Hello,

We sell magnetic-bead kits for DNA and RNA purification to hospital and food laboratories. We now want our own benchtop instrument to run them: a magnetic-rod extractor for up to 48 samples a run. We expect to sell 300 a year, at a mid-range price.

The kits exist, so the machine must fit them. They are filled in 96-well deep plates to ANSI/SLAS (127.76 x 85.48 mm, 44 mm high, 2.41 mm flange, round-bottomed wells at 9 mm pitch). Each sample uses six neighbouring wells in a row, with 50 to 900 microlitres in each. The first and last need heat, with heaters that reach 100 °C. Throw-away combs carry eight sleeves at 9 mm pitch under a strip 11.7 mm wide and 2 mm thick. The sleeves have a 4.6 mm bore at the tip and reach 44.5 mm below the strip, which has a dimple on top. Mixing needs two full 15 mm strokes a second.

Benches are 750 mm deep, and nothing may overhang them with the machine open. Closed, it may be 620 mm wide, 450 mm deep and 560 mm high. Two people must be able to lift it, so 40 kg at most. It may draw 500 W from a mains socket through an IEC C14 inlet.

Users load by hand, in gloves. A comb should go in with under 10 N and be felt to arrive. The door should need under 20 N and stay wherever it is let go.

The inside is wiped daily with 70% ethanol, then lit with 254 nm UV. Opening the door must stop the lamp and all motion, and nothing may drop if the power fails. Exhaust air should pass a filter that changes without tools. We will have it tested to IEC 61010-1.

We assemble in-house and buy from the usual subcontractors for machining, sheet metal, castings, mouldings, rubber, springs and electronics.

Regards

**Design reasoning**

**Six wells, one short step**

Forty-eight samples with six wells each make 288 wells, which is three full plates. Each plate holds two blocks of six columns, so 48 rods stand in six rows of eight: over columns 1 and 7 of every plate at the start. Five steps of 9 mm then take every sample through its six wells, and the whole traverse is 45 mm.

Either the plates or the rods can make that step. A moving deck would nearly fit: 424 mm of deck plus 45 mm is 469 mm, and the chamber has 474 mm between the door's stay blocks, though the end guides would touch the stays. It would also flex three heater cables of 12 cores each and put its rails under the liquids. A moving head flexes 18 wires and keeps its rails behind the rear wall. I fix the deck and move the head.

Of the head, only the arms pass the rear wall, through two 11 mm slots in a shield that travels with them. The shield is 292 mm wide over a 232 mm opening. At 25 mm off centre, the hard stop, it still laps the opening by 5 mm.

**Two lifts on one pair of rails**

Mixing needs the sleeves down and the rods up, collecting needs both down, and transfer needs both up together. That takes two independent lifts. Separate rails would mean two more of them. I put both lifts on one pair, each with two carriages. They cannot pass each other, which suits the job, because a rod must never go lower than its sleeve allows.

The heights follow from the plate. The deck's top is 61 mm above the bench and the plate's rim is at 105 mm. Lowered, the sleeve tips stop 0.7 mm above the well floors. A 48 mm lift clears the rims by 7 mm, which is enough for transfer. It is not enough for loading: a plate rises 25 mm to pass its clips, so its rim reaches 130 mm, and the tips would be at 112 mm. With 80 mm of travel they stand at 144 mm. The rods draw another 51 mm out of the sleeves.

At 900 microlitres the liquid stands about 24 mm deep round a sleeve. The magnets are 40 mm long, so their upper pole stays above it and the beads gather only at the tip. Each rod is 3.5 mm across and has 0.55 mm a side in the 4.6 mm bore.

For mixing I take a 20 mm stroke in 0.2 s, or 100 mm/s on average. A self-locking screw of 2 mm lead would turn at 3,000 rpm, too fast for a small stepper to keep its torque. A ball screw of 12 mm lead needs 500 rpm. At a design load of 50 N it takes 50 x 12 / (2π x 0.9) = 106 N mm from a motor that holds 450. Ball screws run back under weight, so both lift motors have power-off brakes.

**Heat under a loose plate**

Columns 1, 6, 7 and 12 need heat, so each plate gets four aluminium strips with round pockets. Fixed strips would leave air gaps as plates vary. Mine stand on a G10 carrier that floats on four springs and goes down 1.5 mm as the plate seats. The laminate also keeps heat from the base.

Each strip has a 20 W cartridge, a thermistor and a 150 °C fuse. At 100 K above the room, about 4,000 mm² of bare strip loses 0.004 x 15 x 100 = 6 W, which leaves 14 W for the liquid. All twelve take 240 W, so a 24 V, 350 W supply has room for drives, lamp and fan. Silicone mats close the deck round the strips and keep spills off the boards below.

**A door that stays put**

The screen sits on the slope above the opening, and a door that swings up would get in its way. The door therefore folds down to 87°, which leaves 26 mm for fingers under its edge.

It weighs 3.24 kg and pulls 3.24 x 9.81 x 0.131 = 4.2 N m when open. Friction hinges alone would need at least that much friction, and lifting the door would take 2 x 4.2 / 0.263 = 32 N at its edge. That is over the limit. So a hairpin of 3.8 mm spring wire along the hinge line carries the weight, with about 4.4 N m when open. Its bends see 32 x 4,400 / (π x 3.8³) = 817 MPa, or 990 MPa with the factor of 1.21 for their tight radius. That is about 57% of the wire's tensile strength, where 70% is usual for a static load; fatigue is to be worked out. It is preloaded by 14°, as 7° would leave about 0.9 N m to the hinges, nearly all they can hold. The balance is within an estimated 0.65 N m, and two 0.5 N m friction hinges hold the rest. Magnets draw the door onto rubber buffers.

Combs slide from the front into T-slots in the lower frame. A ball plunger drops into the comb's dimple at the end. As the strip's chamfer meets the ball, the plunger gives 4.8 N at a 45° slope. With friction of 0.1 at the ball and 0.2 in the slot, the push is 4.8 x (tan 50.7° + 0.2) = 6.8 N.

**Three hundred a year**

Moulding or die-casting tools are hard to repay at this volume. The base is a 10 mm milled plate, so portal, deck and chamber share one flat face. Door, deck, frames and yokes are milled too, which asks for round inside corners and few set-ups. The cover, posts and rear panel are sheet steel with powder coat, and the chamber is folded stainless. These need one thickness a piece and holes clear of the bends. The fascia, with its curves, bosses and screen recess, is vacuum-cast polyurethane, 6 mm thick over most of its area. Rails, screw motors, hinges, supply, inlet, fan, lamp, screen, window glass and magnets are bought.

For the window I take 4 mm toughened glass, tinted grey. It stops 254 nm light and stands ethanol, which can craze acrylic, and polycarbonate would yellow under the lamp. The price is 0.3 kg more than acrylic, and a pane that must come cut and ground to size, because toughened glass cannot be trimmed.

Assembly starts with feet, uprights, portal and head on the base. The chamber slides in from the front, followed by posts, sill and stays. Then come heaters, deck, the rod and comb frames and the electrics tray. The door, the cover with its fascia and the rear panel go on last.

**Check against the brief**

- Samples and kits: the fit is met, with 48 rods at 9 mm pitch and three nests with 0.32 mm a side or more round the plate; by the sum below the clips stop the plates short of the sleeves, which is to be tested.
- Volumes: 900 microlitres met, 24 mm deep in wells of 42 mm; bead recovery at 50 microlitres to be tested.
- Heaters at 100 °C: rated for 120 °C; to be tested with filled plates.
- Mixing: 2.5 full strokes of 20 mm a second by the sum; to be tested.
- Closed size: met, 560 x 394 x 502 mm with the filter cap, against 620 x 450 x 560 mm.
- Bench: met. The open door reaches 257 mm forward, 651 mm in all, which leaves 99 mm for the mains plug.
- Mass: met, 36 kg against 40 kg.
- Power: met. The supply's full 350 W at 85% efficiency draws 412 W of the 500 W allowed, through a C14 inlet.
- Comb: about 7 N by the sum, with a click; to be tested.
- Door: about 16 N to break the magnets and 7 N after that, both estimates; to be tested. By the sums it stays where it is let go, except over about the last 7 mm, where the magnets pull it shut. Question to the buyer: is that acceptable? Without magnets the door could be left ajar, and the machine would not start.
- Door interlock: met for the lamp, whose current runs through two switches in series. Through two relays with their contacts in series, they are also to cut the drives; with one of each, a welded contact would defeat it. The exhaust fan runs on, though the brief says all motion: unless the buyer exempts it, the switches must cut it too. Each time the door opens, the controller is to read all four contacts, and one found stuck is to block the next run. The relays belong on the main board, whose parts are not drawn; that circuit must be drawn before the drives' stop can count as met. IEC 61010-1 is to be tested.
- Power failure: left to the brakes, whose torque isn't specified yet. At the design load each must hold 50 x 12 / (2π) = 95 N mm, and the order must say so.
- Ethanol: met for the window, which is glass, as acrylic could be wiped with water only. The paint on door and sill is still open: it needs a coat rated for daily ethanol and UV.
- UV: an 8 W, 254 nm tube hangs from the roof; the dose is to be tested, and so is stray UV at the door's 2 mm gap, which needs a lip if too much escapes.
- Filter: met; its cap unsnaps.
- Price: not costed; quotes for 300 a year are needed before release.

The weakest spot is the plate's hold-down. The heater springs push up with 6.3 N, less 2.9 N for the carrier's weight. Two clips of 0.3 mm strip would hold about 2 N at most, and only 1 N when the plate has risen 0.7 mm, where it touches the lowered sleeves; a plate adds 0.9 N empty and 1.7 N full. The springs still push with 2.9 N there, so even a full plate would ride up that far. The clips are therefore of 0.5 mm strip, which gives 4.6 times the force: 4.6 + 0.9 = 5.5 N there against 2.9 N, so even an empty plate stops short of the sleeves. The price is a harder pull: a full plate takes up to 4.6 x 2 + 1.7 = 11 N to lift out and may jerk as it comes free. This is tested first. The clips also take only the 2.41 mm flange. The deck's rear edge has no bar, because the heater cables leave there, and it sags about 0.6 mm when a hand presses the middle plate with 30 N, and up to 1.2 mm if it presses the edge itself. The chamber has open slots and no door seal, so it is no containment.

design.py (build123d, millimetres) builds the pieces and their assembly, and ends with product, the parts list, where each made piece names the folder of its shop programs. Its other words: bodies: what moves as one, the first standing still; joins: how the copies of a body hold; joints: a tree, each at 0 in the pose drawn; stops: copies that meet at the end of a range; loops: pins that close a linkage; couples: gears, screws, belts and cables; followers: pushed along until they touch; springs: their two ends; order: each copy with the way it comes from, and how far; show: about six seconds of the product at work; pushed: stays until it is moved on; bends: pressed aside as the other moves; carries: the load of its use; yearly: how many are made in a year; spec: the ratings, loads, sizes and flows of such a product; harnesses: wires and cables with their ends, holds and runs, cut to length; tolerances: datums, sizes and fits that matter, by piece. Part 1 of 4:

FILE: design.py
"""Benchtop magnetic-rod nucleic acid extractor for 48 samples."""
import math

from build123d import *


RIGHT, LEFT, BACK, FRONT, UP, DOWN = (1, 0, 0), (-1, 0, 0), (0, 1, 0), (0, -1, 0), (0, 0, 1), (0, 0, -1)
SIDES = (-1, 1)
STANDING = (Align.CENTER, Align.CENTER, Align.MIN)
CUT = Mode.SUBTRACT
THREAD_PITCH = {3: 0.5, 4: 0.7, 5: 0.8}
CLEAR, SINK, SPOT_FACE = {3: 3.4, 4: 4.5, 5: 5.5}, {3: 6.8, 4: 9}, {3: 6.5, 4: 7.5}
SHEET, THIN = 1.5, 1
PIN_D, PIN_L, STAY_PIN_L, CARRIER_PIN_L = 6, 28, 18, 24
DOWEL_D, DOWEL_L, DOWEL_SEAT, DOWEL_SLIP = 3, 14, 7.5, 3.03
BUMPER_D, BUMPER_H = 8, 2
CLOSE_M3, LOOSE_M3, LOOSE_M4, POST_HOLE, CLINCH_HOLE = 3.2, 3.6, 5, 6.3, 5.4  # holes

# Housing
WIDTH, DEPTH, HEIGHT, CORNER_R = 560, 384, 482, 48
FOOT_H, FOOT_SEAT_D, BASE_Z, BASE_T = 12, 26, 10, 10
FLOOR = BASE_Z + BASE_T
TOP, HALF = FLOOR + HEIGHT, WIDTH / 2
FACE_Y = 11
BASE_HALF, BASE_FRONT, BASE_REAR = 272, 21, 376
FLANGE_W, FLANGE_FROM = 22, 76
FEET = [(s * 228, y) for s in SIDES for y in (55, 345)]
COVER_SCREWS = [(s * 265, y) for s in SIDES for y in (95, 225, 355)]
AIR_SLOTS, AIR_SLOT_Y = [(-130, 62), (0, 88), (130, 62)], 31
PANEL_Y = DEPTH - SHEET
LUG, LUG_T, LUG_HOLE, LUG_LEG = 18, 2, 11, 20
LUG_X = HALF - SHEET - LUG_HOLE
PANEL_SCREWS = [(s * LUG_X, z) for s in SIDES for z in (50, 245, 440)]

# Fascia: the middle line of its section runs from the ledge over knee and nose up the slope
FASCIA_T, SLOPE_ANGLE, FASCIA_RADII = 6, 35, [3, 26, 24]
LEDGE_Z, RECESS_Y, KNEE_Z, NOSE = 250, 39, 296, (10.5, 359)
LIP_T, LIP_Z = 4, 232
SLOPE = Pos(0, *NOSE) * Rot(90 - SLOPE_ANGLE, 0, 0)
FASCIA_LINE = [(FACE_Y, LEDGE_Z), (RECESS_Y, LEDGE_Z), (RECESS_Y, KNEE_Z), NOSE, tuple((SLOPE * Pos(0, 190)).position)[1:]]
SCREEN_UP, SCREEN_OPENING, SCREEN_GLASS = 78, (157, 92), (165, 100)
SCREEN_BOSS, SCREEN_PCB = 2, (194, 106)
SCREEN = SLOPE * Pos(0, SCREEN_UP, -FASCIA_T / 2 - SCREEN_BOSS)
SCREEN_HOLES = [(s * 91, t * 47) for s in SIDES for t in SIDES]
SCREEN_SEATS = [SCREEN * Pos(p) * Rot(180, 0, 0) for p in SCREEN_HOLES]
FASCIA_SEATS = [face * Pos(s * LUG_X, up, -FASCIA_T / 2) * Rot(180, 0, 90 - 90 * s)
                for face, up in ((Pos(0, RECESS_Y, LEDGE_Z) * Rot(90, 0, 0), 24), (SLOPE, 32), (SLOPE, 104)) for s in SIDES]
CATCH_D, CATCH_T, CATCH_X, CATCH_Z, BUFFER_X = 12, 6, 200, 239.5, 225
INSERT_D, INSERT_L, GLUE_GAP = 4, 4, 0.1

# Door
DOOR_H, DOOR_T, DOOR_EDGE, DOOR_TAPER = 278, 9, 6, 45
DOOR_TOP, DOOR_SWING = FLOOR + DOOR_H, 87  # open, its edge stays a finger's height above the bench
WINDOW, WINDOW_R, WINDOW_Z = (430, 135), 16, 131
PANE_T, PANE_Y, PANE_LAP, FOAM_T, GASKET_GAP = 4, 3, 6, 3, 1
TRIM_HALF, TRIM_Z, TRIM_TAB = 247, (48, 222), (169, 36)
TRIM_SCREWS = [(x, 214) for x in (-237, -79, 79, 237)] + [(x, 44) for x in (-130, 0, 130)]
HINGE_X, HINGE_L, HINGE_T, HINGE_R, HINGE_HOLES = 190, 40, 5, 5.5, 12.5
HINGE_SINK, HINGE_HEAD = 8.6, HINGE_T + 0.18
HINGE = Vector(0, DOOR_T + HINGE_R, FLOOR + THIN + HINGE_R)
HINGE_SCREW_X = [s * HINGE_X + t * HINGE_HOLES for s in SIDES for t in SIDES]
SILL_FRONT, SILL_BEND, SILL_EAR, SILL_REAR, SILL_ANGLE = DOOR_T + 0.9, 24.5, 30, 35.5, 17
SILL_SCREWS, SILL_HINGE_SCREWS = [(s * 72, AIR_SLOT_Y) for s in SIDES], [(x, HINGE.Y + HINGE_HOLES) for x in HINGE_SCREW_X]
ANCHOR_S, ANCHOR_L, ANCHOR_END, ANCHOR_Z, ANCHOR_HOLES = 12, 26, 4, 42.5, (7, 17)  # holds the torsion spring's leg on the door
TORSION_D, TORSION_R, TORSION_HOLE, TORSION_PRELOAD = 3.8, 8, 3.9, 14  # wire EN 10270-1 DH; 0.6 N m with the door shut and 4.4 N m open
TORSION = Vector(TRIM_TAB[0] - ANCHOR_END, DOOR_T + THIN + ANCHOR_S / 2, HINGE.Z + 1)
ANCHOR_SCREWS = [(x - TORSION.X, ANCHOR_Z) for x in ANCHOR_HOLES]
BRACKET_X, BRACKET_PITCH = 241, 33
STAY_T, STAY_PLAY = 4, 0.3
BUSH_D, BUSH_PLAY, BUSH_BORE, BUSH_FLANGE = 6, 0.1, 4.1, (9, 1.7)
STAY_STEP = STAY_T + STAY_PLAY
STAY_ARM, STAY_ARM_W, STAY_LINK, STAY_LINK_W, STAY_BLOCK_T = 80, 16, 60, 12, 12
STAY_EYE, STAY_HUB = Vector(0, 25, 91.5), Vector(0, 50, 75)
BRACKET_SCREWS = [(s * BRACKET_X, STAY_EYE.Z + t * BRACKET_PITCH / 2) for s in SIDES for t in SIDES]
STAY_BLOCK_SCREWS, POST_SCREW = [(27, 79), (64, 75)], (56, 215)
SWITCHES, SWITCH_D, SWITCH_RANGE = [(-265, FACE_Y, z) for z in (190, 165)], 12, [-1, 4]  # two in series

# Chamber
WALL_X, WALL_Y, WALL_FRONT, APRON_Y, ROOF_Z = 249, 164, 16, 45, 310
WALL_OPENING = (116, 72, 292)
LINER_SCREWS = [(x, WALL_Y + 12) for x in (-225, -70, 70, 225)]
POST_FOOT_SCREWS = [(264, 40), (264, 62)]
STAY_X = WALL_X - STAY_BLOCK_T
LAMP_L, LAMP_D, LAMP_Y, LAMP_DROP = 288, 16, 80, 20  # T5 tube with G5 caps
HOLDER_X, HOLDER_SCREWS = LAMP_L / 2 + 5.5, [(0, -14), (0, 14)]
BALLAST_AT, BALLAST_SCREWS = (0, 125), [(-50, 0), (50, 0)]
FAN_AT, FAN_S, FAN_T, FAN_PITCH, FAN_BORE = (208, 245), 60, 25, 50, 57
FAN_HOLES = [(s * FAN_PITCH / 2, t * FAN_PITCH / 2) for s in SIDES for t in SIDES]
FAN_GRILLE = ((0, 52), (9, 48), (-9, 48), (18, 36), (-18, 36))
SEAL_T, SEAL_SQUEEZED = 6, 4
DUCT_D, DUCT_L = 60, PANEL_Y - FAN_T - SEAL_SQUEEZED - WALL_Y - THIN
GROMMET_Z, GROMMET_D, TRAY_GROMMET_D = 39, 27, 30

# Deck. Nests to ANSI/SLAS 1 and 4 (SBS plate, 96 wells)
PLATE, PLATE_H, PLATE_FLANGE, WELL_PITCH, WELL_R, WELL_Z = (127.76, 85.48), 44, 2.41, 9, 4, 5.5
NEST, NEST_PITCH, NEST_Y = (128.4, 86.2), 135, 93
NESTS = [k * NEST_PITCH for k in (-1, 0, 1)]
WELL_ROWS = [(k - 3.5) * WELL_PITCH for k in range(8)]
BAR_H, BAR_T, DECK_T, DECK_HALF, DECK_FRONT, DECK_LIP = 35, 10, 6, 212, 34, 2
DECK_Z, DECK_REAR = FLOOR + BAR_H + DECK_T, WALL_Y - 0.5
BAR_X, BAR_Y = DECK_HALF - DECK_LIP - BAR_T / 2, DECK_FRONT + DECK_LIP + BAR_T / 2
FRONT_BAR_L, SIDE_BAR_L = 2 * BAR_X + BAR_T, 116
SIDE_BAR_Y = BAR_Y + (BAR_T + SIDE_BAR_L) / 2 + 0.5
FRONT_BAR_HOLES, SIDE_BAR_HOLES = (-180, -35, 35, 180), (-35, 51)
DECK_SCREWS = [(x, BAR_Y) for x in FRONT_BAR_HOLES] + [(s * BAR_X, SIDE_BAR_Y + y) for s in SIDES for y in SIDE_BAR_HOLES]
GUIDE_H, GUIDE_SEAT, GUIDE_LEAD, PLATE_LIFT = 16, 2, 1.5, 12
GUIDES = [Pos((k - 1.5) * NEST_PITCH, NEST_Y + s * NEST[1] / 2, DECK_Z - GUIDE_SEAT) * Rot(0, 0, 90 + 90 * s) for s in SIDES for k in range(4)]
A1_MARKS, A1_MARK_R = [(x - 5.5 * WELL_PITCH, NEST_Y + 48) for x in NESTS], 1.5  # a dimple behind well A1
CLIP_T, CLIP_W, CLIP_H, CLIP_HOLE = 0.5, 14, 21, 11.5
CLIPS = [Pos(x, NEST_Y + s * PLATE[1] / 2, DECK_Z) * Rot(0, 0, 90 - 90 * s) for x in NESTS for s in SIDES]
TORSION_RETURN = Vector(ANCHOR_L - TORSION.X, TORSION.Y, TORSION.Z + 2 * TORSION_R)  # where the hairpin's upper run turns into the front bar
TORSION_PATH = [(-TORSION.X, TORSION.Y, ANCHOR_Z + ANCHOR_S / 2), (-TORSION.X, TORSION.Y, TORSION.Z),
                *[(TORSION.X - TORSION_R, TORSION.Y, z) for z in (TORSION.Z, TORSION_RETURN.Z)], tuple(TORSION_RETURN), (TORSION_RETURN.X, BAR_Y + BAR_T / 2, TORSION_RETURN.Z)]

# Heaters: strips under columns 1, 6, 7 and 12 of each plate, on a sprung carrier; each has its own sensor, cut-out and switch
STRIP, STRIP_X, POCKET_DEPTH = (7, 73, 22), [(c - 6.5) * WELL_PITCH for c in (1, 6, 7, 12)], 3
HEATER_D, HEATER_L, HEATER_Z, HEATER_PLAY, LEAD_Y, LEAD_PITCH, GRUB_L = 5, 50, 13, 0.04, -39.3, 3, 8
PROBE_D, PROBE_DEPTH, PROBE_Y, PROBE_PITCH, STRIP_SCREW_Y = 4, 8, 9, 2.2, 28
MAT, MAT_T, MAT_Z, MAT_SPAN, MAT_GROOVE = (121, 89, 7), 0.5, DECK_Z - 0.6, 4.5, 0.5
MAT_HOLE = [size - 2 * MAT_GROOVE - 0.2 for size in STRIP[:2]]
CARRIER, CARRIER_Z, PCB_T = (114, 76, 8), DECK_Z + WELL_Z - WELL_R + POCKET_DEPTH - STRIP[2], 1.6
STRIP_SCREWS = [(x, s * STRIP_SCREW_Y) for x in STRIP_X for s in SIDES]
CARRIER_POSTS, CARRIER_STOP, SHOULDER_L = [(s * 27, t * 27) for s in SIDES for t in SIDES], (14, 0), 25
SPRING_D, SPRING_WIRE, SPRING_COILS, SPRING_FREE, SPRING_L = 8, 0.5, 7, 24, CARRIER_Z - CARRIER[2] - FLOOR
HEATER_BOARD_Y, LEAD_D, LEAD_HOLE, LEAD_END = (-43.5, 52), 0.6, 0.9, -CARRIER[2] - PCB_T - 1
LEADS = [(x + s * pitch / 2, y) for x in STRIP_X for y, pitch in ((LEAD_Y, LEAD_PITCH), (-PROBE_Y, PROBE_PITCH), (PROBE_Y, PROBE_PITCH)) for s in SIDES]
CARRIERS = [Pos(x, NEST_Y, CARRIER_Z) for x in NESTS]

# Head: at home the rods stand over columns 1 and 7
TRAVERSE, OVERRUN = 5 * WELL_PITCH, 2.5
COMB_TRAVEL, ROD_DRAW, COMB_OVERRUN, ROD_OVERRUN = 80, 51, 0.5, 2
HOME = -TRAVERSE / 2
ROWS = [x + s * 3 * WELL_PITCH for x in NESTS for s in SIDES]
RODS = [(x, NEST_Y + y) for x in ROWS for y in WELL_ROWS]
FRAME_T, FRAME_BAR, FRAME_REAR = 8, (135, 147), 162
COMB_FRONT, ROD_FRONT = 44, 54
COMB_Z = DECK_Z + PLATE_H + 2 + COMB_TRAVEL
ROD_Z = COMB_Z + 2 * FRAME_T + BUMPER_H + ROD_DRAW
SLOT_W, SLOT_H, SLOT_LIP, SLOT_NECK, SLOT_END, ROD_SLOT = 12, 2.4, 1.5, 7, NEST_Y + 40, (NEST_Y - 33, NEST_Y + 33)  # T-slots for the combs
FLARE, FLARE_ANGLE, FLARE_X = 1.1, 30, 5.3  # at each slot's mouth
DETENT_Y, DETENT_LIFT, COMB_STROKE = SLOT_END + 1, 0.8, 97  # the ball stands behind the last sleeve, so no sleeve's mouth passes it
DETENTS = [(x, DETENT_Y) for x in ROWS]
DETENT_PRELOAD = 0.1  # the plunger is screwed in until a comb that is home lifts its ball so far
SLEEVE_D, SLEEVE_WALL, SLEEVE_DRAFT, SLEEVE_DROP, SLEEVE_TIP = 5.4, 0.4, 0.5, 43, 2.2
ROD_L = FRAME_T + BUMPER_H + SLEEVE_DROP - SLEEVE_WALL - 0.3  # the tip stops 0.3 above the sleeve's floor
SHEATH_D, SHEATH_WALL, SHEATH_L, MAGNET_L = 3.5, 0.2, 48, 40
ROD_THREAD, ROD_RELIEF, ROD_SOCKET, ROD_SPIGOT = 4, 2.3, (4, 3), (3.95, 2.5)
ROD_FLATS, ROD_COLLAR, ROD_PLUG = 5, ROD_L - SHEATH_L, (3.05, 7.6)
ARM_X, ARM_T, ARM_TIP = 76, 8, (137.5, 16)
FRAME_SCREWS = [(s * ARM_X, y) for s in SIDES for y in (148, 157)]
FRAME_DOWELS = [(s * ARM_X, sum(FRAME_BAR) / 2) for s in SIDES]
SHIELD_HALF, SHIELD_Z, SHIELD_SLOT = 146, (68, 298), (11, 78, 290)
HEAD = Pos(HOME, 0, 0)
COMB, ROD = Pos(HOME, 0, COMB_Z), Pos(HOME, 0, ROD_Z) * Rot(0, 180, 0)  # the rod lift is the comb lift turned over

# Drives behind the chamber
RAIL_L, RAIL_H, RAIL_SEAT, RAIL_HOLES = 230, 13, 3.5, [25 * k for k in range(-4, 5)]
CARRIAGE_HOLES = [(s * 10, t * 10) for s in SIDES for t in SIDES]
MOTOR_S, MOTOR_L, BRAKE_L, MOTOR_PILOT = 42.3, 48, 30, 22  # NEMA 17
MOTOR_SOCKET = (0, MOTOR_S / 2, 6 - MOTOR_L)
MOTOR_HOLES = [(s * 15.5, t * 15.5) for s in SIDES for t in SIDES]
SCREW_D, LEAD, LIFT_SCREW_L, CROSS_SCREW_L = 8, 12, 235, 150
NUT_D, NUT_FLANGE, NUT_HOLES = 18, 4, [(-12.5, 0), (12.5, 0)]
HEAD_Y, PLATE_T, HEAD_HALF, HEAD_Z, STANDOFF_L = 219, 10, 96, (61, 297), 50
YOKE_H, YOKE_T, YOKE_Y = 30, 27, HEAD_Y - RAIL_H
LIFT_X, LIFT_Y, RAIL_X, RAIL_Z = 22, 190, 50, HEAD_Z[1] - RAIL_L / 2 - 0.5
FLAG_PITCH, FLAG_REACH = 12, 14
ARM_SCREWS = [(YOKE_Y - inset, -YOKE_H / 2 + s * FLAG_PITCH / 2) for inset in (6, 22) for s in SIDES]
ARM_DOWELS = [(YOKE_Y - 14, -YOKE_H / 2 + s * 11) for s in SIDES]
SHELF_T, SHELF_SCREWS = 8, [(x, HEAD_Y + PLATE_T / 2) for x in (-30, 30)]
STANDOFFS = [(s * 90, z) for s in SIDES for z in (76, 290)]
LIFT_STOPS = [COMB_Z - YOKE_H - COMB_TRAVEL - COMB_OVERRUN - PIN_D / 2, ROD_Z + YOKE_H + ROD_OVERRUN + PIN_D / 2]
PORTAL_Y, PORTAL_HALF, PORTAL_Z, CROSS_RAILS = HEAD_Y + PLATE_T + RAIL_H, 116, (44, 240), (95, 222)
UPRIGHT_X, UPRIGHT_Y, UPRIGHT_W = 100, PORTAL_Y + PLATE_T, 70
PORTAL_SCREW_Z, UPRIGHT_FEET, TRAY_SCREW_Z = (60, 195), (20, 55), (70, 205)
CROSS_Y, CROSS_Z, BLOCK_W, BLOCK_H = 277, 158, 26, 36
BLOCK_SCREW_Z = (CROSS_Z - 10, CROSS_Z + 10)
SENSOR_X, SENSOR_HOLES = ARM_X + (ARM_T + THIN) / 2, [(-9.5, 0), (9.5, 0)]
LIFT_SENSORS = [(-SENSOR_X, COMB_Z + ROD_DRAW - YOKE_H / 2 + 2), (SENSOR_X, ROD_Z + YOKE_H / 2 + 4)]  # both lifts home upward, the rods first
CROSS_SENSOR = (HOME - 4, HEAD_Z[0] - THIN / 2)

# Electrics
TRAY_Y, TRAY_HALF, TRAY_Z = UPRIGHT_Y + UPRIGHT_W, 150, (48, 345)
BOARD, BOARD_Z, BOARD_LIFT = (170, 100), 120, 8
BOARD_HOLES = [(x, s * 45) for x in (-80, 0, 80) for s in SIDES]
SUPPLY, SUPPLY_Z, SUPPLY_HOLES = (215, 115, 30), 285, [(s * 75, t * 25) for s in SIDES for t in SIDES]
TERMINAL_PITCH, TERMINAL_X, TERMINAL_Z = 9.5, 99, 17
TERMINALS = [-50 + k * TERMINAL_PITCH for k in range(9)]
TRAY_GROMMETS, EARTH_AT, PANEL_EARTH_AT, WASHER_T = [(-45, 202), (128, 202)], (-132, 215), (-205, 185), 0.8
BASE_EARTH_AT, COVER_EARTH_AT = (-240, 362), (-266, 335)
INLET_AT, INLET_CUT, USB_AT, USB_D = (-205, 120), (27.5, 47.5), (205, 400), 22  # IEC 60320 C14 and USB-A
ROCKER_PIVOT, ROCKER_TILT, ROCKER_PIN = Pos(0, 14, 2), 9, (1.2, 15)  # the inlet's two-pole switch
POLES, KNUCKLE_R, KNUCKLE_DROP = [(0, s * 3.5) for s in SIDES], 2.7, 7.9
BLADE, BLADE_EAR, BLADE_DROP, CONTACT_X, CONTACT_H = (15, 3.5, 0.5), 5.3, 12.5, (6.2, 7), 3
ROCKER_PLUNGER_D, ROCKER_PLUNGER_L, ROCKER_SEAT = 2.5, 5, 1
KNUCKLE = Vector(0, 0, BLADE_DROP) + Vector(0, 0, -KNUCKLE_DROP).rotate(Axis.Y, -ROCKER_TILT)  # seen from the blades' knife edge
BLADE_TILT = KNUCKLE.get_angle(Vector(UP))
ROCKER_REACH = (BLADE_DROP * math.cos(math.radians(BLADE_TILT)) - BLADE[2] - ROCKER_PLUNGER_D / 2) / math.cos(math.radians(BLADE_TILT + ROCKER_TILT))
ROCKER_SPRING_D, ROCKER_WIRE, ROCKER_SPRING_L = 2.4, 0.3, ROCKER_REACH + ROCKER_PLUNGER_D / 2 - ROCKER_PLUNGER_L - ROCKER_SEAT
HEATER_OHMS, ZONES = 28.8, "ABCD"
HEATER_NETS = ["+24V", "+24V", *[f"HEAT_{zone}" for zone in ZONES], "GND", *[f"NTC_{zone}" for zone in ZONES], "GND"]
COILS = {n: [f"M{n}_{end}" for end in ("B2", "B1", "A1", "A2")] for n in (1, 2, 3)}
SOCKETS = {  # on the main board, from J1 on: JST family, place and turn, nets
    **{f"nest {n}": ("XH", (57 * (2 - n), -35, 0), [net.replace("+24V", "FEED") + str(n) * (net != "GND") for net in HEATER_NETS]) for n in (1, 2, 3)},
    "cross motor": ("XH", (-32, 38, 0), COILS[1]),
    "cross sensor": ("PH", (27, -35, 0), ["+5V", "HOME1", "GND"]),
    "head motors": ("XH", (43, 38, 0), COILS[2] + COILS[3] + 2 * ["DOOR", "BRAKE"]),
    "head sensors": ("PH", (13, 38, 0), ["+5V", "HOME2", "GND", "+5V", "HOME3", "GND"]),
    "chamber": ("PH", (79, -23, 270), ["AUX", "LINK", "LINK", "DOOR", "DOOR", "UV"]),
    "screen": ("XH", (-60, 38, 0), ["AUX", "TX", "RX", "GND", "GND"]),
    "fan": ("XH", (-79, 26, 90), ["AUX", "FAN"]),
}
LOOP_Z, LOOP_X, LOOP_D, P_CLIP_HOLE = 277, 0, 7, 11.5


def fold(eye):
    """Where a stay's elbow stands when its eye on the door is at eye."""
    span = eye - STAY_HUB
    angle = math.acos((STAY_ARM ** 2 + span.length ** 2 - STAY_LINK ** 2) / (2 * STAY_ARM * span.length))
    return STAY_HUB + span.normalized().rotate(Axis.X, -math.degrees(angle)) * STAY_ARM


STAY_ELBOW = fold(STAY_EYE)
STAY_OPEN = (fold(HINGE + (STAY_EYE - HINGE).rotate(Axis.X, DOOR_SWING)) - STAY_HUB).normalized()
STAY_STOP = STAY_HUB + STAY_OPEN * 24 + STAY_OPEN.rotate(Axis.X, 90) * (STAY_ARM_W + PIN_D) / 2


# ---- Features that many pieces share

def on(point, way, x=None):
    """The place at point whose z runs along way."""
    return Plane(origin=point, x_dir=x, z_dir=way).location


def block(xs, ys, zs, mode=Mode.ADD):
    with Locations((sum(xs) / 2, sum(ys) / 2, sum(zs) / 2)):
        Box(*(abs(b - a) for a, b in (xs, ys, zs)), mode=mode)


def pegs(points, way, d, length, mode=Mode.ADD):
    with Locations(*[on(p, way) for p in points]):
        Cylinder(d / 2, length, align=STANDING, mode=mode)


def disc(d, z0, z1, mode=Mode.ADD):
    pegs([(0, 0, z0)], UP, d, z1 - z0, mode)


def holes(points, way, d, depth):
    pegs(points, way, d, depth, CUT)


def tapped(points, way, d, depth):
    """Blind threads, with the tap drill two pitches deeper."""
    holes(points, way, d, depth)
    holes(points, way, d - THREAD_PITCH[d], depth + 2 * THREAD_PITCH[d])


def reamed(points, way, d, depth):
    """Blind fitting holes, which end in the drill's point."""
    holes(points, way, d, depth)
    with Locations(*[on(Vector(p) + Vector(way) * depth, way) for p in points]):
        Cone(d / 2 - 0.1, 0, 0.29 * d, align=STANDING, mode=CUT)


def at_x(x, spots):
    return [(x, y, z) for y, z in spots]


def at_y(y, spots):
    return [(x, y, z) for x, z in spots]


def at_z(z, spots):
    return [(x, y, z) for x, y in spots]


def around(centres, pattern):
    return [(a + u, b + v) for a, b in centres for u, v in pattern]


def panel(xs, ys, r=0, mode=Mode.ADD):
    """A rectangle in a sketch, from edge to edge."""
    with Locations((sum(xs) / 2, sum(ys) / 2)):
        size = abs(xs[1] - xs[0]), abs(ys[1] - ys[0])
        RectangleRounded(*size, r, mode=mode) if r else Rectangle(*size, mode=mode)


def slot(a, b, width, mode=CUT):
    """A round-ended slot in a sketch, from centre to centre."""
    SlotCenterPoint((Vector(a) + Vector(b)) / 2, b, width, mode=mode)


def bent(line, t, radii=None):
    """The section of a sheet t thick along its middle line; inside radii are t unless given."""
    points = [Vector(p) for p in line]
    ways = [(b - a).normalized() for a, b in zip(points, points[1:])]
    edges, ends = [], []
    for side in SIDES:
        off = [Vector(-w.Y, w.X) * side * t / 2 for w in ways]
        here = points[0] + off[0]
        ends.append((here, points[-1] + off[-1]))
        for k, r in enumerate(radii or [t] * (len(line) - 2)):
            reach = (r + t / 2) * math.tan(math.radians(ways[k].get_angle(ways[k + 1])) / 2)
            a, b = points[k + 1] - ways[k] * reach + off[k], points[k + 1] + ways[k + 1] * reach + off[k + 1]
            edges += [Edge.make_line(here, a), Edge.make_tangent_arc(a, ways[k], b)]
            here = b
        edges.append(Edge.make_line(here, ends[-1][1]))
    return Face(Wire(edges + [Edge.make_line(a, b) for a, b in zip(*ends)]))


def arch(inset=0):
    """The housing's outline from the front, in a sketch."""
    panel((inset - HALF, HALF - inset), (-CORNER_R, TOP - inset), CORNER_R - inset)
    panel((-HALF, HALF), (-CORNER_R, FLOOR), mode=CUT)


def window(grow, mode=Mode.ADD):
    """The window's outline, grown all round, in a sketch."""
    with Locations((0, WINDOW_Z)):
        RectangleRounded(WINDOW[0] + 2 * grow, WINDOW[1] + 2 * grow, WINDOW_R + grow, mode=mode)


# ---- Housing

def air_slots(mode=CUT):
    """The chamber's air inlets, in a sketch; they lie in the deck's shadow."""
    for x, length in AIR_SLOTS:
        slot((x - length / 2, AIR_SLOT_Y), (x + length / 2, AIR_SLOT_Y), 5, mode)


def make_base():
    nests = [(x, NEST_Y) for x in NESTS]
    with BuildPart() as base:
        with BuildSketch():
            panel((-BASE_HALF, BASE_HALF), (BASE_FRONT, BASE_REAR), 5)
            air_slots()
        extrude(amount=BASE_T)
        post_feet = [(s * x, y) for s in SIDES for x, y in POST_FOOT_SCREWS]
        holes(FEET + around(nests, CARRIER_POSTS), UP, 5, BASE_T)
        holes(FEET, UP, FOOT_SEAT_D, FOOT_H - BASE_Z)
        holes(DECK_SCREWS + LINER_SCREWS + post_feet + SILL_SCREWS + SILL_HINGE_SCREWS + [BASE_EARTH_AT], UP, 4, BASE_T)
        holes(COVER_SCREWS, UP, CLEAR[5], BASE_T)
        holes([(s * UPRIGHT_X, UPRIGHT_Y + y) for s in SIDES for y in UPRIGHT_FEET], UP, CLEAR[5], BASE_T)
        holes(around(nests, [CARRIER_STOP]), UP, PIN_D, BASE_T)
    return base.part


def make_sill():
    """Its ramp closes the floor up to the shut door against UV and drips; the door's heel swings under it."""
    z, wall = FLOOR + THIN / 2, WALL_X - 0.5
    rise = (SILL_BEND - SILL_FRONT) * math.tan(math.radians(SILL_ANGLE))
    with BuildPart() as sill:
        with BuildSketch(Plane.YZ):
            add(bent([(SILL_REAR, z), (SILL_BEND, z), (SILL_FRONT, z + rise)], THIN))
        extrude(amount=HALF - 3, both=True)
        with BuildSketch(Plane.XY.offset(FLOOR)):
            for s in SIDES:
                panel((s * wall, s * HALF), (SILL_EAR, SILL_REAR))
                with Locations((s * HINGE_X, 0)):
                    panel((-HINGE_L / 2 - 0.3, HINGE_L / 2 + 0.3), (0, SILL_BEND + 1))
            air_slots(Mode.ADD)
        extrude(amount=10, mode=CUT)
        with Locations(*[(s * HINGE_X, 0, FLOOR) for s in SIDES]):  # flat tongues under the hinges
            block((1 - HINGE_L / 2, HINGE_L / 2 - 1), (BASE_FRONT + 0.5, SILL_EAR), (0, THIN))
        holes(at_z(FLOOR, SILL_SCREWS + SILL_HINGE_SCREWS), UP, CLEAR[4], THIN)
    return sill.part


def make_cover():
    with BuildPart() as form:
        with BuildSketch(Plane.XZ.offset(-DEPTH)):
            arch()
        extrude(amount=DEPTH - FACE_Y)
        with BuildSketch(Plane.YZ):
            add(bent(FASCIA_LINE, FASCIA_T, FASCIA_RADII))
            Polygon((0, LEDGE_Z), (RECESS_Y - 2, LEDGE_Z), (RECESS_Y, KNEE_Z), (NOSE[0] + 3, NOSE[1]), FASCIA_LINE[-1], (0, TOP + 20), align=None)
            Polygon((FACE_Y, FLOOR), (SILL_BEND, FLOOR), (FACE_Y, FLOOR + 4.5), align=None)  # the door's lower edge swings through here
            panel((FLANGE_FROM - 2, DEPTH), (FLOOR, FLOOR + 2 * SHEET))
        extrude(amount=WIDTH, both=True, mode=CUT)
    skin = [f for f in form.faces() if abs(f.normal_at().Y) < 1e-6 and (abs(f.normal_at().X) > 0.5 or f.center().Z > TOP - 1)]
    with BuildPart() as cover:
        for face in skin:
            add(Solid.thicken(face, -SHEET))
        with BuildSketch(Plane.XZ.offset(-DEPTH)):
            add(bent([(HALF - FLANGE_W, FLOOR + SHEET / 2), (HALF - SHEET / 2, FLOOR + SHEET / 2), (HALF - SHEET / 2, FLOOR + 10)], SHEET))
            mirror(about=Plane.YZ)
        extrude(amount=DEPTH - FLANGE_FROM, dir=FRONT)
        holes(at_z(FLOOR, COVER_SCREWS), UP, CLINCH_HOLE, SHEET)
        holes(at_z(FLOOR, [COVER_EARTH_AT]), UP, 4, SHEET)
    return cover.part


def lug(hole):
    """An angle whose upright leg is welded to the inside of the cover."""
    wall = LUG_HOLE - LUG_T / 2
    with BuildPart() as tab:
        with BuildSketch(Plane.XZ):
            add(bent([(LUG_HOLE - LUG, LUG_T / 2), (wall, LUG_T / 2), (wall, LUG_LEG)], LUG_T))
        extrude(amount=LUG / 2, both=True)
        Hole(hole / 2)
    return tab.part


def make_fascia_lug():
    return lug(3.8)


def make_panel_lug():
    return lug(CLINCH_HOLE)


def make_fascia():
    with BuildPart() as fascia:
        with BuildSketch(Plane.YZ):
            add(bent(FASCIA_LINE, FASCIA_T, FASCIA_RADII))
        extrude(amount=WIDTH, both=True)
        with BuildSketch(Plane.XZ):
            arch()
        extrude(amount=-DEPTH, mode=Mode.INTERSECT)
        front = [f for f in faces() if f.normal_at().Y < -0.1 and f.center().Z > LEDGE_Z + 1 or f.normal_at().Z > 0.9 and f.center().Z < KNEE_Z]
        fillet([e for f in front for e in f.edges() if abs(e.center().X) > 1 or e.center().Z > TOP - 1], 2)
        block((2 - HALF, HALF - 2), (FACE_Y, FACE_Y + LIP_T), (LIP_Z, LEDGE_Z))
        for s in SIDES:
            block((s * CATCH_X - 9, s * CATCH_X + 9), (FACE_Y, FACE_Y + LIP_T + CATCH_T), (LIP_Z, LEDGE_Z))
        with Locations(*SCREEN_SEATS):
            Cylinder(5, SCREEN_BOSS, rotation=(180, 0, 0), align=STANDING)
        with BuildSketch(SCREEN):
            RectangleRounded(SCREEN_GLASS[0] + 2, SCREEN_GLASS[1] + 2, 1)
        extrude(amount=FASCIA_T, mode=CUT)
        with BuildSketch(SCREEN):
            RectangleRounded(*SCREEN_OPENING, 4)
        extrude(amount=2 * FASCIA_T, mode=CUT)
        with Locations(*FASCIA_SEATS, *SCREEN_SEATS):
            Cylinder((INSERT_D + GLUE_GAP) / 2, INSERT_L + 0.5, rotation=(180, 0, 0), align=STANDING, mode=CUT)
        holes([(s * CATCH_X, FACE_Y + LIP_T, CATCH_Z) for s in SIDES], BACK, CATCH_D + GLUE_GAP, CATCH_T)
    return fascia.part


def make_rear_panel():
    with BuildPart() as rear:
        with BuildSketch(Plane.XZ):
            arch(SHEET + 0.5)
            for s in SIDES:
                panel((s * (HALF - FLANGE_W - 1), s * HALF), (FLOOR, FLOOR + 4), mode=CUT)
            with Locations((0, 70), (0, 300)), GridLocations(12, 0, 18, 1):
                SlotOverall(50, 3, rotation=90, mode=CUT)
            with Locations(INLET_AT):
                RectangleRounded(*INLET_CUT, 1, mode=CUT)
        extrude(amount=-SHEET)
        holes(at_y(0, PANEL_SCREWS + around([FAN_AT], FAN_HOLES)), BACK, LOOSE_M4, SHEET)
        holes(at_y(0, [FAN_AT]), BACK, FAN_BORE, SHEET)
        holes(at_y(0, [PANEL_EARTH_AT]), BACK, 4, SHEET)
        holes(at_y(0, [USB_AT]), BACK, USB_D + 0.2, SHEET)
    return rear.part


def make_right_post():
    x, leg = WALL_X + THIN + SHEET / 2, FLANGE_FROM - 4
    with BuildPart() as post:
        with BuildSketch(Plane.XY.offset(FLOOR + 5.5)):
            add(bent([(HALF - 2, FACE_Y + SHEET / 2), (x, FACE_Y + SHEET / 2), (x, leg)], SHEET))
        extrude(amount=LIP_Z - FLOOR - 6.5)
        with BuildSketch(Plane.XZ.offset(-leg)):
            add(bent([(x, FLOOR + 10), (x, FLOOR + SHEET / 2), (BASE_HALF, FLOOR + SHEET / 2)], SHEET))
        extrude(amount=leg - SILL_EAR - 0.5)
        holes(at_z(FLOOR, POST_FOOT_SCREWS), UP, LOOSE_M4, SHEET)
        holes(at_x(WALL_X, STAY_BLOCK_SCREWS), RIGHT, CLEAR[4], 5)
        holes(at_x(WALL_X, [POST_SCREW]), RIGHT, CLINCH_HOLE, 5)
    return post.part


def make_left_post():
    with BuildPart() as post:
        add(make_right_post().mirror(Plane.YZ))
        holes(SWITCHES, BACK, SWITCH_D + 0.2, SHEET)
    return post.part


def make_liner():
    x, y = WALL_X + THIN / 2, WALL_Y + THIN / 2
    half, low, high = WALL_OPENING
    with BuildPart() as liner:
        with BuildSketch(Plane.XY.offset(FLOOR + 0.5)):
            add(bent([(-x, WALL_FRONT), (-x, y), (x, y), (x, WALL_FRONT)], THIN))
        extrude(amount=ROOF_Z - FLOOR - 2)
        block((-HALF, HALF), (0, APRON_Y), (LEDGE_Z - 4, TOP), CUT)
        block((-HALF, HALF), (0, SILL_EAR + 0.5), (FLOOR, FLOOR + 4), CUT)
        block((-half, half), (WALL_Y, DEPTH), (low, high), CUT)
        block((-HALF, HALF), (WALL_Y - 3, DEPTH), (FLOOR, FLOOR + 3), CUT)
        with BuildSketch(Plane.YZ):
            add(bent([(y, FLOOR + 5), (y, FLOOR + THIN / 2), (WALL_Y + 20, FLOOR + THIN / 2)], THIN))
        extrude(amount=WALL_X - 3, both=True)
        holes(at_z(FLOOR, LINER_SCREWS), UP, LOOSE_M4, THIN)
        holes(at_x(-HALF, STAY_BLOCK_SCREWS + [POST_SCREW]), RIGHT, LOOSE_M4, WIDTH)
        holes([(nest, WALL_Y, GROMMET_Z) for nest in NESTS], BACK, GROMMET_D, THIN)
        with BuildSketch(Plane.XZ.offset(-WALL_Y)):  # air grille
            for dx, length in FAN_GRILLE:
                with Locations((FAN_AT[0] + dx, FAN_AT[1])):
                    SlotOverall(length, 6, rotation=90)
        extrude(amount=-THIN, mode=CUT)
    return liner.part


def make_roof():
    x, y, z = WALL_X + 1.5 * THIN, WALL_Y + 1.5 * THIN, ROOF_Z + THIN / 2
    holders = [(s * HOLDER_X, LAMP_Y) for s in SIDES]
    with BuildPart() as roof:
        with BuildSketch(Plane.YZ):
            add(bent([(APRON_Y, LEDGE_Z), (APRON_Y, z), (y, z), (y, ROOF_Z - 14)], THIN))
        extrude(amount=WALL_X - 1, both=True)
        with BuildSketch(Plane.XZ.offset(1 - WALL_Y)):
            add(bent([(-x, ROOF_Z - 14), (-x, z), (x, z), (x, ROOF_Z - 14)], THIN))
        extrude(amount=WALL_Y - APRON_Y - 4)
        holes(at_z(ROOF_Z, around(holders, HOLDER_SCREWS) + around([BALLAST_AT], BALLAST_SCREWS)), UP, CLEAR[3], THIN)
        holes(at_z(ROOF_Z, holders), UP, 8.5, THIN)
    return roof.part


def make_duct():
    with BuildPart() as duct:
        disc(DUCT_D, 0, DUCT_L)
        disc(DUCT_D - 2 * THIN, 0, DUCT_L, CUT)
    return duct.part


def make_duct_seal():  # the duct's end squeezes it by a third
    with BuildPart() as seal:
        disc(DUCT_D + 12, 0, SEAL_T)
        disc(DUCT_D - 6, 0, SEAL_T, CUT)
    return seal.part


# ---- Door

def make_door():
    with BuildPart() as door:
        with BuildSketch(Plane.XZ):
            panel((-HALF, HALF), (FLOOR, DOOR_TOP))
            fillet(vertices().group_by(Axis.Y)[-1], 6)
            fillet(vertices().group_by(Axis.Y)[0], 2)
            window(0, CUT)
        extrude(amount=-DOOR_T)
        with BuildSketch(Plane.XZ.offset(-PANE_Y)):
            window(PANE_LAP + 1)
        extrude(amount=-DOOR_T, mode=CUT)
        with BuildSketch(Plane.YZ):  # the top edge thins to a finger grip
            Polygon((DOOR_T, DOOR_TOP - DOOR_TAPER), (DOOR_T, DOOR_TOP), (DOOR_EDGE, DOOR_TOP), align=None)
        extrude(amount=HALF, both=True, mode=CUT)
        holes(at_y(0, BRACKET_SCREWS), BACK, 3, DOOR_T)
        tapped(at_y(DOOR_T, TRIM_SCREWS), FRONT, 3, 6)
        tapped(at_y(DOOR_T, [(x, HINGE.Z + HINGE_HOLES) for x in HINGE_SCREW_X] + ANCHOR_SCREWS), FRONT, 4, 6.1)
        holes([(s * CATCH_X, DOOR_T, CATCH_Z) for s in SIDES], FRONT, CATCH_D + GLUE_GAP, CATCH_T)
    return door.part


def make_window_pane():
    with BuildPart() as pane:
        with BuildSketch(Plane.XZ):
            window(PANE_LAP)
        extrude(amount=-PANE_T)
    return pane.part


def make_window_gasket():  # adhesive on both faces and squeezed by a third
    with BuildPart() as gasket:
        with BuildSketch(Plane.XZ):
            window(PANE_LAP)
            window(GASKET_GAP, CUT)
        extrude(amount=-FOAM_T)
    return gasket.part


def make_window_frame():
    with BuildPart() as frame:
        with BuildSketch(Plane.XZ):
            panel((-TRIM_HALF, TRIM_HALF), TRIM_Z, 2)
            panel((-TRIM_TAB[0], TRIM_TAB[0]), (TRIM_TAB[1], WINDOW_Z), 2)
            window(0, CUT)
        extrude(amount=-THIN)
        holes(at_y(0, TRIM_SCREWS + BRACKET_SCREWS), BACK, LOOSE_M3, THIN)
        holes(at_y(0, ANCHOR_SCREWS), BACK, LOOSE_M4, THIN)
    return frame.part


def make_torsion_spring():
    """A hairpin along the hinge line, whose two runs share the twist of the opening door; it carries the door's weight within 0.65 N m."""
    with BuildPart() as spring:
        with BuildLine():
            FilletPolyline(*TORSION_PATH[:3], radius=TORSION_R)
            TangentArc(*TORSION_PATH[2:4], tangent=RIGHT)
            FilletPolyline(*TORSION_PATH[3:], radius=TORSION_R)
        with BuildSketch(Plane(TORSION_PATH[0])):
            Circle(TORSION_D / 2)
        sweep()
    return spring.part


def make_spring_anchor():
    with BuildPart() as anchor:
        with Locations((ANCHOR_L / 2 - ANCHOR_END, 0)):
            Box(ANCHOR_L, ANCHOR_S, ANCHOR_S)
        Hole(TORSION_HOLE / 2)
        holes([(x, ANCHOR_S / 2) for x in ANCHOR_HOLES], FRONT, CLEAR[4], ANCHOR_S)
    return anchor.part


def make_stay_bracket():
    ear, foot = STAY_X - 2 * STAY_STEP - STAY_T / 2, DOOR_T + THIN + STAY_T / 2
    with BuildPart() as bracket:
        with BuildSketch():
            add(bent([(TRIM_HALF - BRACKET_X, foot), (ear - BRACKET_X, foot), (ear - BRACKET_X, STAY_EYE.Y + 7)], STAY_T, [1.25 * STAY_T]))
        extrude(amount=BRACKET_PITCH / 2 + 5, both=True)
        holes([(0, 0, s * BRACKET_PITCH / 2) for s in SIDES], BACK, CLEAR[3], 20)
        holes([(0, STAY_EYE.Y, 0)], LEFT, 4, 20)
    return bracket.part


def stay_bar(length, width, far_hole):
    with BuildPart() as bar:
        with BuildSketch():
            slot((0, 0), (length, 0), width, Mode.ADD)
        extrude(amount=STAY_T)
        holes([(0, 0)], UP, BUSH_D, STAY_T)
        holes([(length, 0)], UP, far_hole, STAY_T)
    return bar.part


def make_stay_arm():
    return stay_bar(STAY_ARM, STAY_ARM_W, 4)


def make_stay_link():
    return stay_bar(STAY_LINK, STAY_LINK_W, BUSH_D)


def make_stay_bush():
    with BuildPart() as bush:
        disc(BUSH_D - BUSH_PLAY, 0, STAY_STEP)
        pegs([(0, 0, STAY_STEP)], UP, *BUSH_FLANGE)
        Hole(BUSH_BORE / 2)
    return bush.part


def make_stay_block():
    with BuildPart() as hub:
        with BuildSketch(Plane.YZ):
            panel((STAY_HUB.Y - 33, STAY_HUB.Y + 20), (STAY_HUB.Z - 15, STAY_HUB.Z + 10), 6)
        extrude(amount=STAY_BLOCK_T)
        holes([STAY_HUB, *at_x(0, STAY_BLOCK_SCREWS)], RIGHT, 4, STAY_BLOCK_T)
        holes([STAY_STOP], RIGHT, PIN_D, STAY_BLOCK_T)
    return hub.part


# ---- Deck and heaters

def guide_outline(grow=0):
    """A T in a sketch: the stem stands between two plates, the head before their corners."""
    stem = (NEST_PITCH - NEST[0]) / 2 + grow
    panel((-8 - grow, 8 + grow), (-5 - grow, grow))
    panel((-stem, stem), (0, 8 + grow))
    inner = [v for v in vertices() if abs(abs(v.X) - stem) < 1e-6 and v.Y < 1]
    fillet(vertices() - inner, 2.1 + grow)
    fillet([v for v in vertices() if abs(abs(v.X) - stem) < 1e-6 and abs(v.Y) < 1], 2.2 - grow)


def make_plate_guide():
    with BuildPart() as guide:
        with BuildSketch():
            guide_outline()
        extrude(amount=GUIDE_H)
        chamfer(edges().group_by(Axis.Z)[-1], GUIDE_LEAD)
        tapped([(0, 0)], UP, 3, 7)
    return guide.part


def make_deck():
    wide, long = (size / 2 + MAT_SPAN for size in STRIP[:2])
    with BuildPart() as deck:
        with BuildSketch(Plane.XY.offset(DECK_Z)):
            panel((-DECK_HALF, DECK_HALF), (DECK_FRONT, DECK_REAR), 2)
            for nest in NESTS:
                for first, last in ((0, 0), (1, 2), (3, 3)):
                    panel((nest + STRIP_X[first] - wide, nest + STRIP_X[last] + wide), (NEST_Y - long, NEST_Y + long), MAT_SPAN, CUT)
        extrude(amount=-DECK_T)
        with BuildSketch(Plane.XY.offset(MAT_Z)):
            with Locations(*[(x, NEST_Y) for x in NESTS]):
                RectangleRounded(*[size + 0.4 for size in MAT])
        extrude(amount=DECK_T, mode=CUT)
        with BuildSketch(*GUIDES):
            guide_outline(0.05)
        extrude(amount=GUIDE_SEAT, mode=CUT)
        with Locations(*[on(g.position - (0, 0, DECK_T - GUIDE_SEAT), DOWN) for g in GUIDES]):
            CounterSinkHole(CLEAR[3] / 2, SINK[3] / 2, counter_sink_angle=90)
        holes([(c * Pos(0, CLIP_HOLE)).position for c in CLIPS], DOWN, 3, DECK_T)
        with Locations(*at_z(DECK_Z, DECK_SCREWS)):
            CounterSinkHole(CLEAR[4] / 2, SINK[4] / 2, counter_sink_angle=90)
        with Locations(*[on(p, DOWN) for p in at_z(DECK_Z, A1_MARKS)]):
            Cone(A1_MARK_R, 0, A1_MARK_R, align=STANDING, mode=CUT)
    return deck.part


def make_spill_mat():  # a diaphragm, bonded into the deck with silicone and stretched into the strips' grooves: it keeps spills on the deck
    with BuildPart() as mat:
        with BuildSketch():
            RectangleRounded(*MAT)
            with Locations(*[(x, 0) for x in STRIP_X]):
                Rectangle(*MAT_HOLE, mode=CUT)
        extrude(amount=MAT_T)
    return mat.part


def deck_bar(length, spots):
    with BuildPart() as bar:
        Box(length, BAR_T, BAR_H, align=STANDING)
        holes([(x, 0) for x in spots], UP, LOOSE_M4, BAR_H)
    return bar.part


def make_front_bar():
    with BuildPart() as bar:
        add(deck_bar(FRONT_BAR_L, FRONT_BAR_HOLES))
        holes([(TORSION_RETURN.X, -BAR_T / 2, TORSION_RETURN.Z - FLOOR)], BACK, TORSION_HOLE, BAR_T)
    return bar.part


def make_side_bar():
    return deck_bar(SIDE_BAR_L, SIDE_BAR_HOLES)


def make_plate_clip():
    """An arched leaf: its long slope leads the plate in, its 30 degree ramp holds the flange down and lets go at a pull."""
    with BuildPart() as clip:
        with BuildSketch(Plane.YZ):
            add(bent([(15.5, CLIP_T / 2), (6.5, CLIP_T / 2), (6.5, CLIP_H), (2.7, CLIP_H), (-0.8, 4.4), (1.2, 0.9)], CLIP_T, [1.6] * 4))
        extrude(amount=CLIP_W / 2, both=True)
        holes([(0, CLIP_HOLE)], UP, CLOSE_M3, CLIP_T)
    return clip.part


def make_heater_strip():
    with BuildPart() as strip:
        Box(*STRIP, align=STANDING)
        with Locations(*[(0, y, STRIP[2] - POCKET_DEPTH + WELL_R) for y in WELL_ROWS]):
            Sphere(WELL_R, mode=CUT)
        with BuildSketch(Plane.XY.offset(MAT_Z - CARRIER_Z)):  # groove for the mat
            Rectangle(*STRIP[:2])
            Rectangle(*[size - 2 * MAT_GROOVE for size in STRIP[:2]], mode=CUT)
        extrude(amount=MAT_T, mode=CUT)
        reamed([(0, -STRIP[1] / 2, HEATER_Z)], BACK, HEATER_D, (STRIP[1] + HEATER_L) / 2)
        holes([(0, s * PROBE_Y) for s in SIDES], UP, PROBE_D + 0.2, PROBE_DEPTH)
        holes([(0, 0)], UP, 3, HEATER_Z)
        tapped([(0, s * STRIP_SCREW_Y) for s in SIDES], UP, 3, 7.5)
    return strip.part

def make_heater_carrier():
    with BuildPart() as carrier:
        with BuildSketch():
            RectangleRounded(*CARRIER[:2], 3)
        extrude(amount=-CARRIER[2])
        holes(STRIP_SCREWS, DOWN, CLOSE_M3, CARRIER[2])
        holes([(x, s * PROBE_Y) for x in STRIP_X for s in SIDES], DOWN, PROBE_D + 0.5, CARRIER[2])
        holes(CARRIER_POSTS, DOWN, POST_HOLE, CARRIER[2])
    return carrier.part


def make_heater_board():  # it hangs face down under the carrier
    with BuildPart() as board:
        with BuildSketch():
            panel((-CARRIER[0] / 2, CARRIER[0] / 2), HEATER_BOARD_Y)
        extrude(amount=PCB_T)
        holes(STRIP_SCREWS, UP, CLOSE_M3, PCB_T)
        holes(LEADS, UP, LEAD_HOLE, PCB_T)
        holes(CARRIER_POSTS, UP, SPRING_D + 2, PCB_T)
        holes([(-CARRIER_STOP[0], CARRIER_STOP[1])], UP, PIN_D + 2, PCB_T)
    return board.part


def make_heater_spring():
    with BuildPart() as spring:
        disc(SPRING_D, 0, SPRING_L)
        disc(SPRING_D - 2 * SPRING_WIRE, 0, SPRING_L, CUT)
    return spring.part


# ---- Head

def ladder(bar, front):
    """A frame with one bar for each row of rods and two lugs for the arms."""
    with BuildPart() as frame:
        with BuildSketch():
            panel((ROWS[0] - bar / 2, ROWS[-1] + bar / 2), (front, FRAME_BAR[1]))
            for s in SIDES:
                panel((s * ARM_X - 8, s * ARM_X + 8), (FRAME_BAR[0], FRAME_REAR))
            for a, b in zip(ROWS, ROWS[1:]):
                panel((a + bar / 2, b - bar / 2), (front + 9, FRAME_BAR[0]), mode=CUT)
            fillet(vertices(), 4.5)
            with Locations(FRAME_DOWELS[0]):
                Circle(DOWEL_SLIP / 2, mode=CUT)
            with Locations(FRAME_DOWELS[1]):
                SlotOverall(DOWEL_SLIP + 2, DOWEL_SLIP, mode=CUT)
        extrude(amount=FRAME_T)
        with Locations(*at_z(FRAME_T, FRAME_SCREWS)):
            CounterBoreHole(CLEAR[4] / 2, SPOT_FACE[4] / 2, 4.2)
    return frame.part


def make_comb_frame():
    with BuildPart() as frame:
        add(ladder(18, COMB_FRONT))
        for width, (start, end), low, high in ((SLOT_NECK, (0, SLOT_END), 0, SLOT_LIP), (SLOT_W, (0, SLOT_END), SLOT_LIP, SLOT_LIP + SLOT_H), (SLOT_NECK, ROD_SLOT, 0, FRAME_T)):
            with BuildSketch(Plane.XY.offset(low)):
                for x in ROWS:
                    slot((x, start), (x, end), width, Mode.ADD)
            extrude(amount=high - low, mode=CUT)
        with BuildSketch(Plane.XZ.offset(-COMB_FRONT)):
            with Locations(*[(x, SLOT_LIP + SLOT_H / 2) for x in ROWS]):
                SlotCenterToCenter(2 * FLARE_X, SLOT_H + 2 * FLARE)
        extrude(amount=-3.5, taper=FLARE_ANGLE, mode=CUT)
        holes(DETENTS, UP, 4, FRAME_T)
    return frame.part


def make_rod_frame():
    with BuildPart() as frame:
        add(ladder(10, ROD_FRONT))
        holes(RODS, UP, 3, FRAME_T)
        holes(at_z(FRAME_T, RODS), DOWN, *ROD_SOCKET)
        holes(DETENTS, UP, LOOSE_M4, FRAME_T)  # room for the plungers' ends
    return frame.part


def make_magnet_rod():  # the spigot takes side loads off the thread, the collar a nut driver, the plug the sheath
    with BuildPart() as rod:
        disc(3, -FRAME_T, ROD_THREAD - FRAME_T)
        disc(ROD_RELIEF, ROD_THREAD - FRAME_T, 0)
        pegs([(0, 0)], DOWN, *ROD_SPIGOT)
        with BuildSketch():
            RegularPolygon(ROD_FLATS / 2, 6, major_radius=False)
        extrude(amount=ROD_COLLAR)
        pegs([(0, 0, ROD_COLLAR)], UP, *ROD_PLUG)
        chamfer(edges().group_by(Axis.Z)[0] + edges().group_by(Axis.Z)[-1], 0.4)
    return rod.part


def make_arm():
    with BuildPart() as arm:
        with BuildSketch(Plane.YZ):
            Polygon((ARM_TIP[0], 0), (ARM_TIP[0], -ARM_TIP[1]), (YOKE_Y - YOKE_T, -YOKE_H), (YOKE_Y, -YOKE_H), (YOKE_Y, 0), align=None)
        extrude(amount=ARM_T / 2, both=True)
        holes(at_x(-ARM_T / 2, ARM_SCREWS), RIGHT, CLEAR[4], ARM_T)
        tapped([(0, y) for _, y in FRAME_SCREWS[:2]], DOWN, 4, 8)
        holes(at_x(-ARM_T / 2, ARM_DOWELS), RIGHT, DOWEL_D, ARM_T)
        reamed([(0, FRAME_DOWELS[0][1])], DOWN, DOWEL_D, DOWEL_SEAT)
    return arm.part


def make_yoke():  # one notch takes its own ball nut, the other lets the second screw by
    half = ARM_X - ARM_T / 2
    with BuildPart() as yoke:
        with BuildSketch():
            panel((-half, half), (YOKE_Y - YOKE_T, YOKE_Y))
            for s in SIDES:
                slot((s * LIFT_X, 0), (s * LIFT_X, LIFT_Y), NUT_D + 0.4)
        extrude(amount=-YOKE_H)
        holes(at_y(YOKE_Y, around([(s * RAIL_X, -YOKE_H / 2) for s in SIDES], CARRIAGE_HOLES)), FRONT, CLEAR[3], YOKE_T)
        holes(around([(-LIFT_X, LIFT_Y)], NUT_HOLES), DOWN, CLEAR[3], YOKE_H)
        for s in SIDES:
            tapped(at_x(s * half, ARM_SCREWS), (-s, 0, 0), 4, 7.5)
            reamed(at_x(s * half, ARM_DOWELS), (-s, 0, 0), DOWEL_D, DOWEL_SEAT)
    return yoke.part


def make_home_flag():
    with BuildPart() as flag:
        with BuildSketch():
            panel((-FLAG_PITCH, FLAG_PITCH), (-5, 5), 1)
            panel((-5, 5), (0, FLAG_REACH), 1)
        extrude(amount=THIN)
        holes([(s * FLAG_PITCH / 2, 0) for s in SIDES], UP, CLEAR[4], THIN)
    return flag.part


def make_head_plate():
    carriages = at_y(0, around([(s * RAIL_X, z) for s in SIDES for z in CROSS_RAILS], CARRIAGE_HOLES))
    with BuildPart() as plate:
        with BuildSketch(Plane.XZ):
            panel((-HEAD_HALF, HEAD_HALF), HEAD_Z, 3)
        extrude(amount=-PLATE_T)
        holes(at_y(0, [(s * RAIL_X, RAIL_Z + z) for s in SIDES for z in RAIL_HOLES] + STANDOFFS + around(LIFT_SENSORS, SENSOR_HOLES)), BACK, 3, PLATE_T)
        holes(carriages, BACK, CLEAR[3], PLATE_T)
        holes(carriages, BACK, SPOT_FACE[3], PLATE_T / 2)
        holes([(0, 0, z) for z in BLOCK_SCREW_Z], BACK, CLEAR[4], PLATE_T)
        holes([(0, 0, z) for z in LIFT_STOPS], BACK, PIN_D, PLATE_T)
        holes([(LOOP_X - HOME, 0, LOOP_Z - P_CLIP_HOLE)], BACK, 4, PLATE_T)
        tapped([(x, PLATE_T / 2, HEAD_Z[1]) for x, _ in SHELF_SCREWS], DOWN, 5, 9.5)
        tapped([(s * FLAG_PITCH / 2, PLATE_T / 2, HEAD_Z[0]) for s in SIDES], UP, 4, 8.5)
    return plate.part
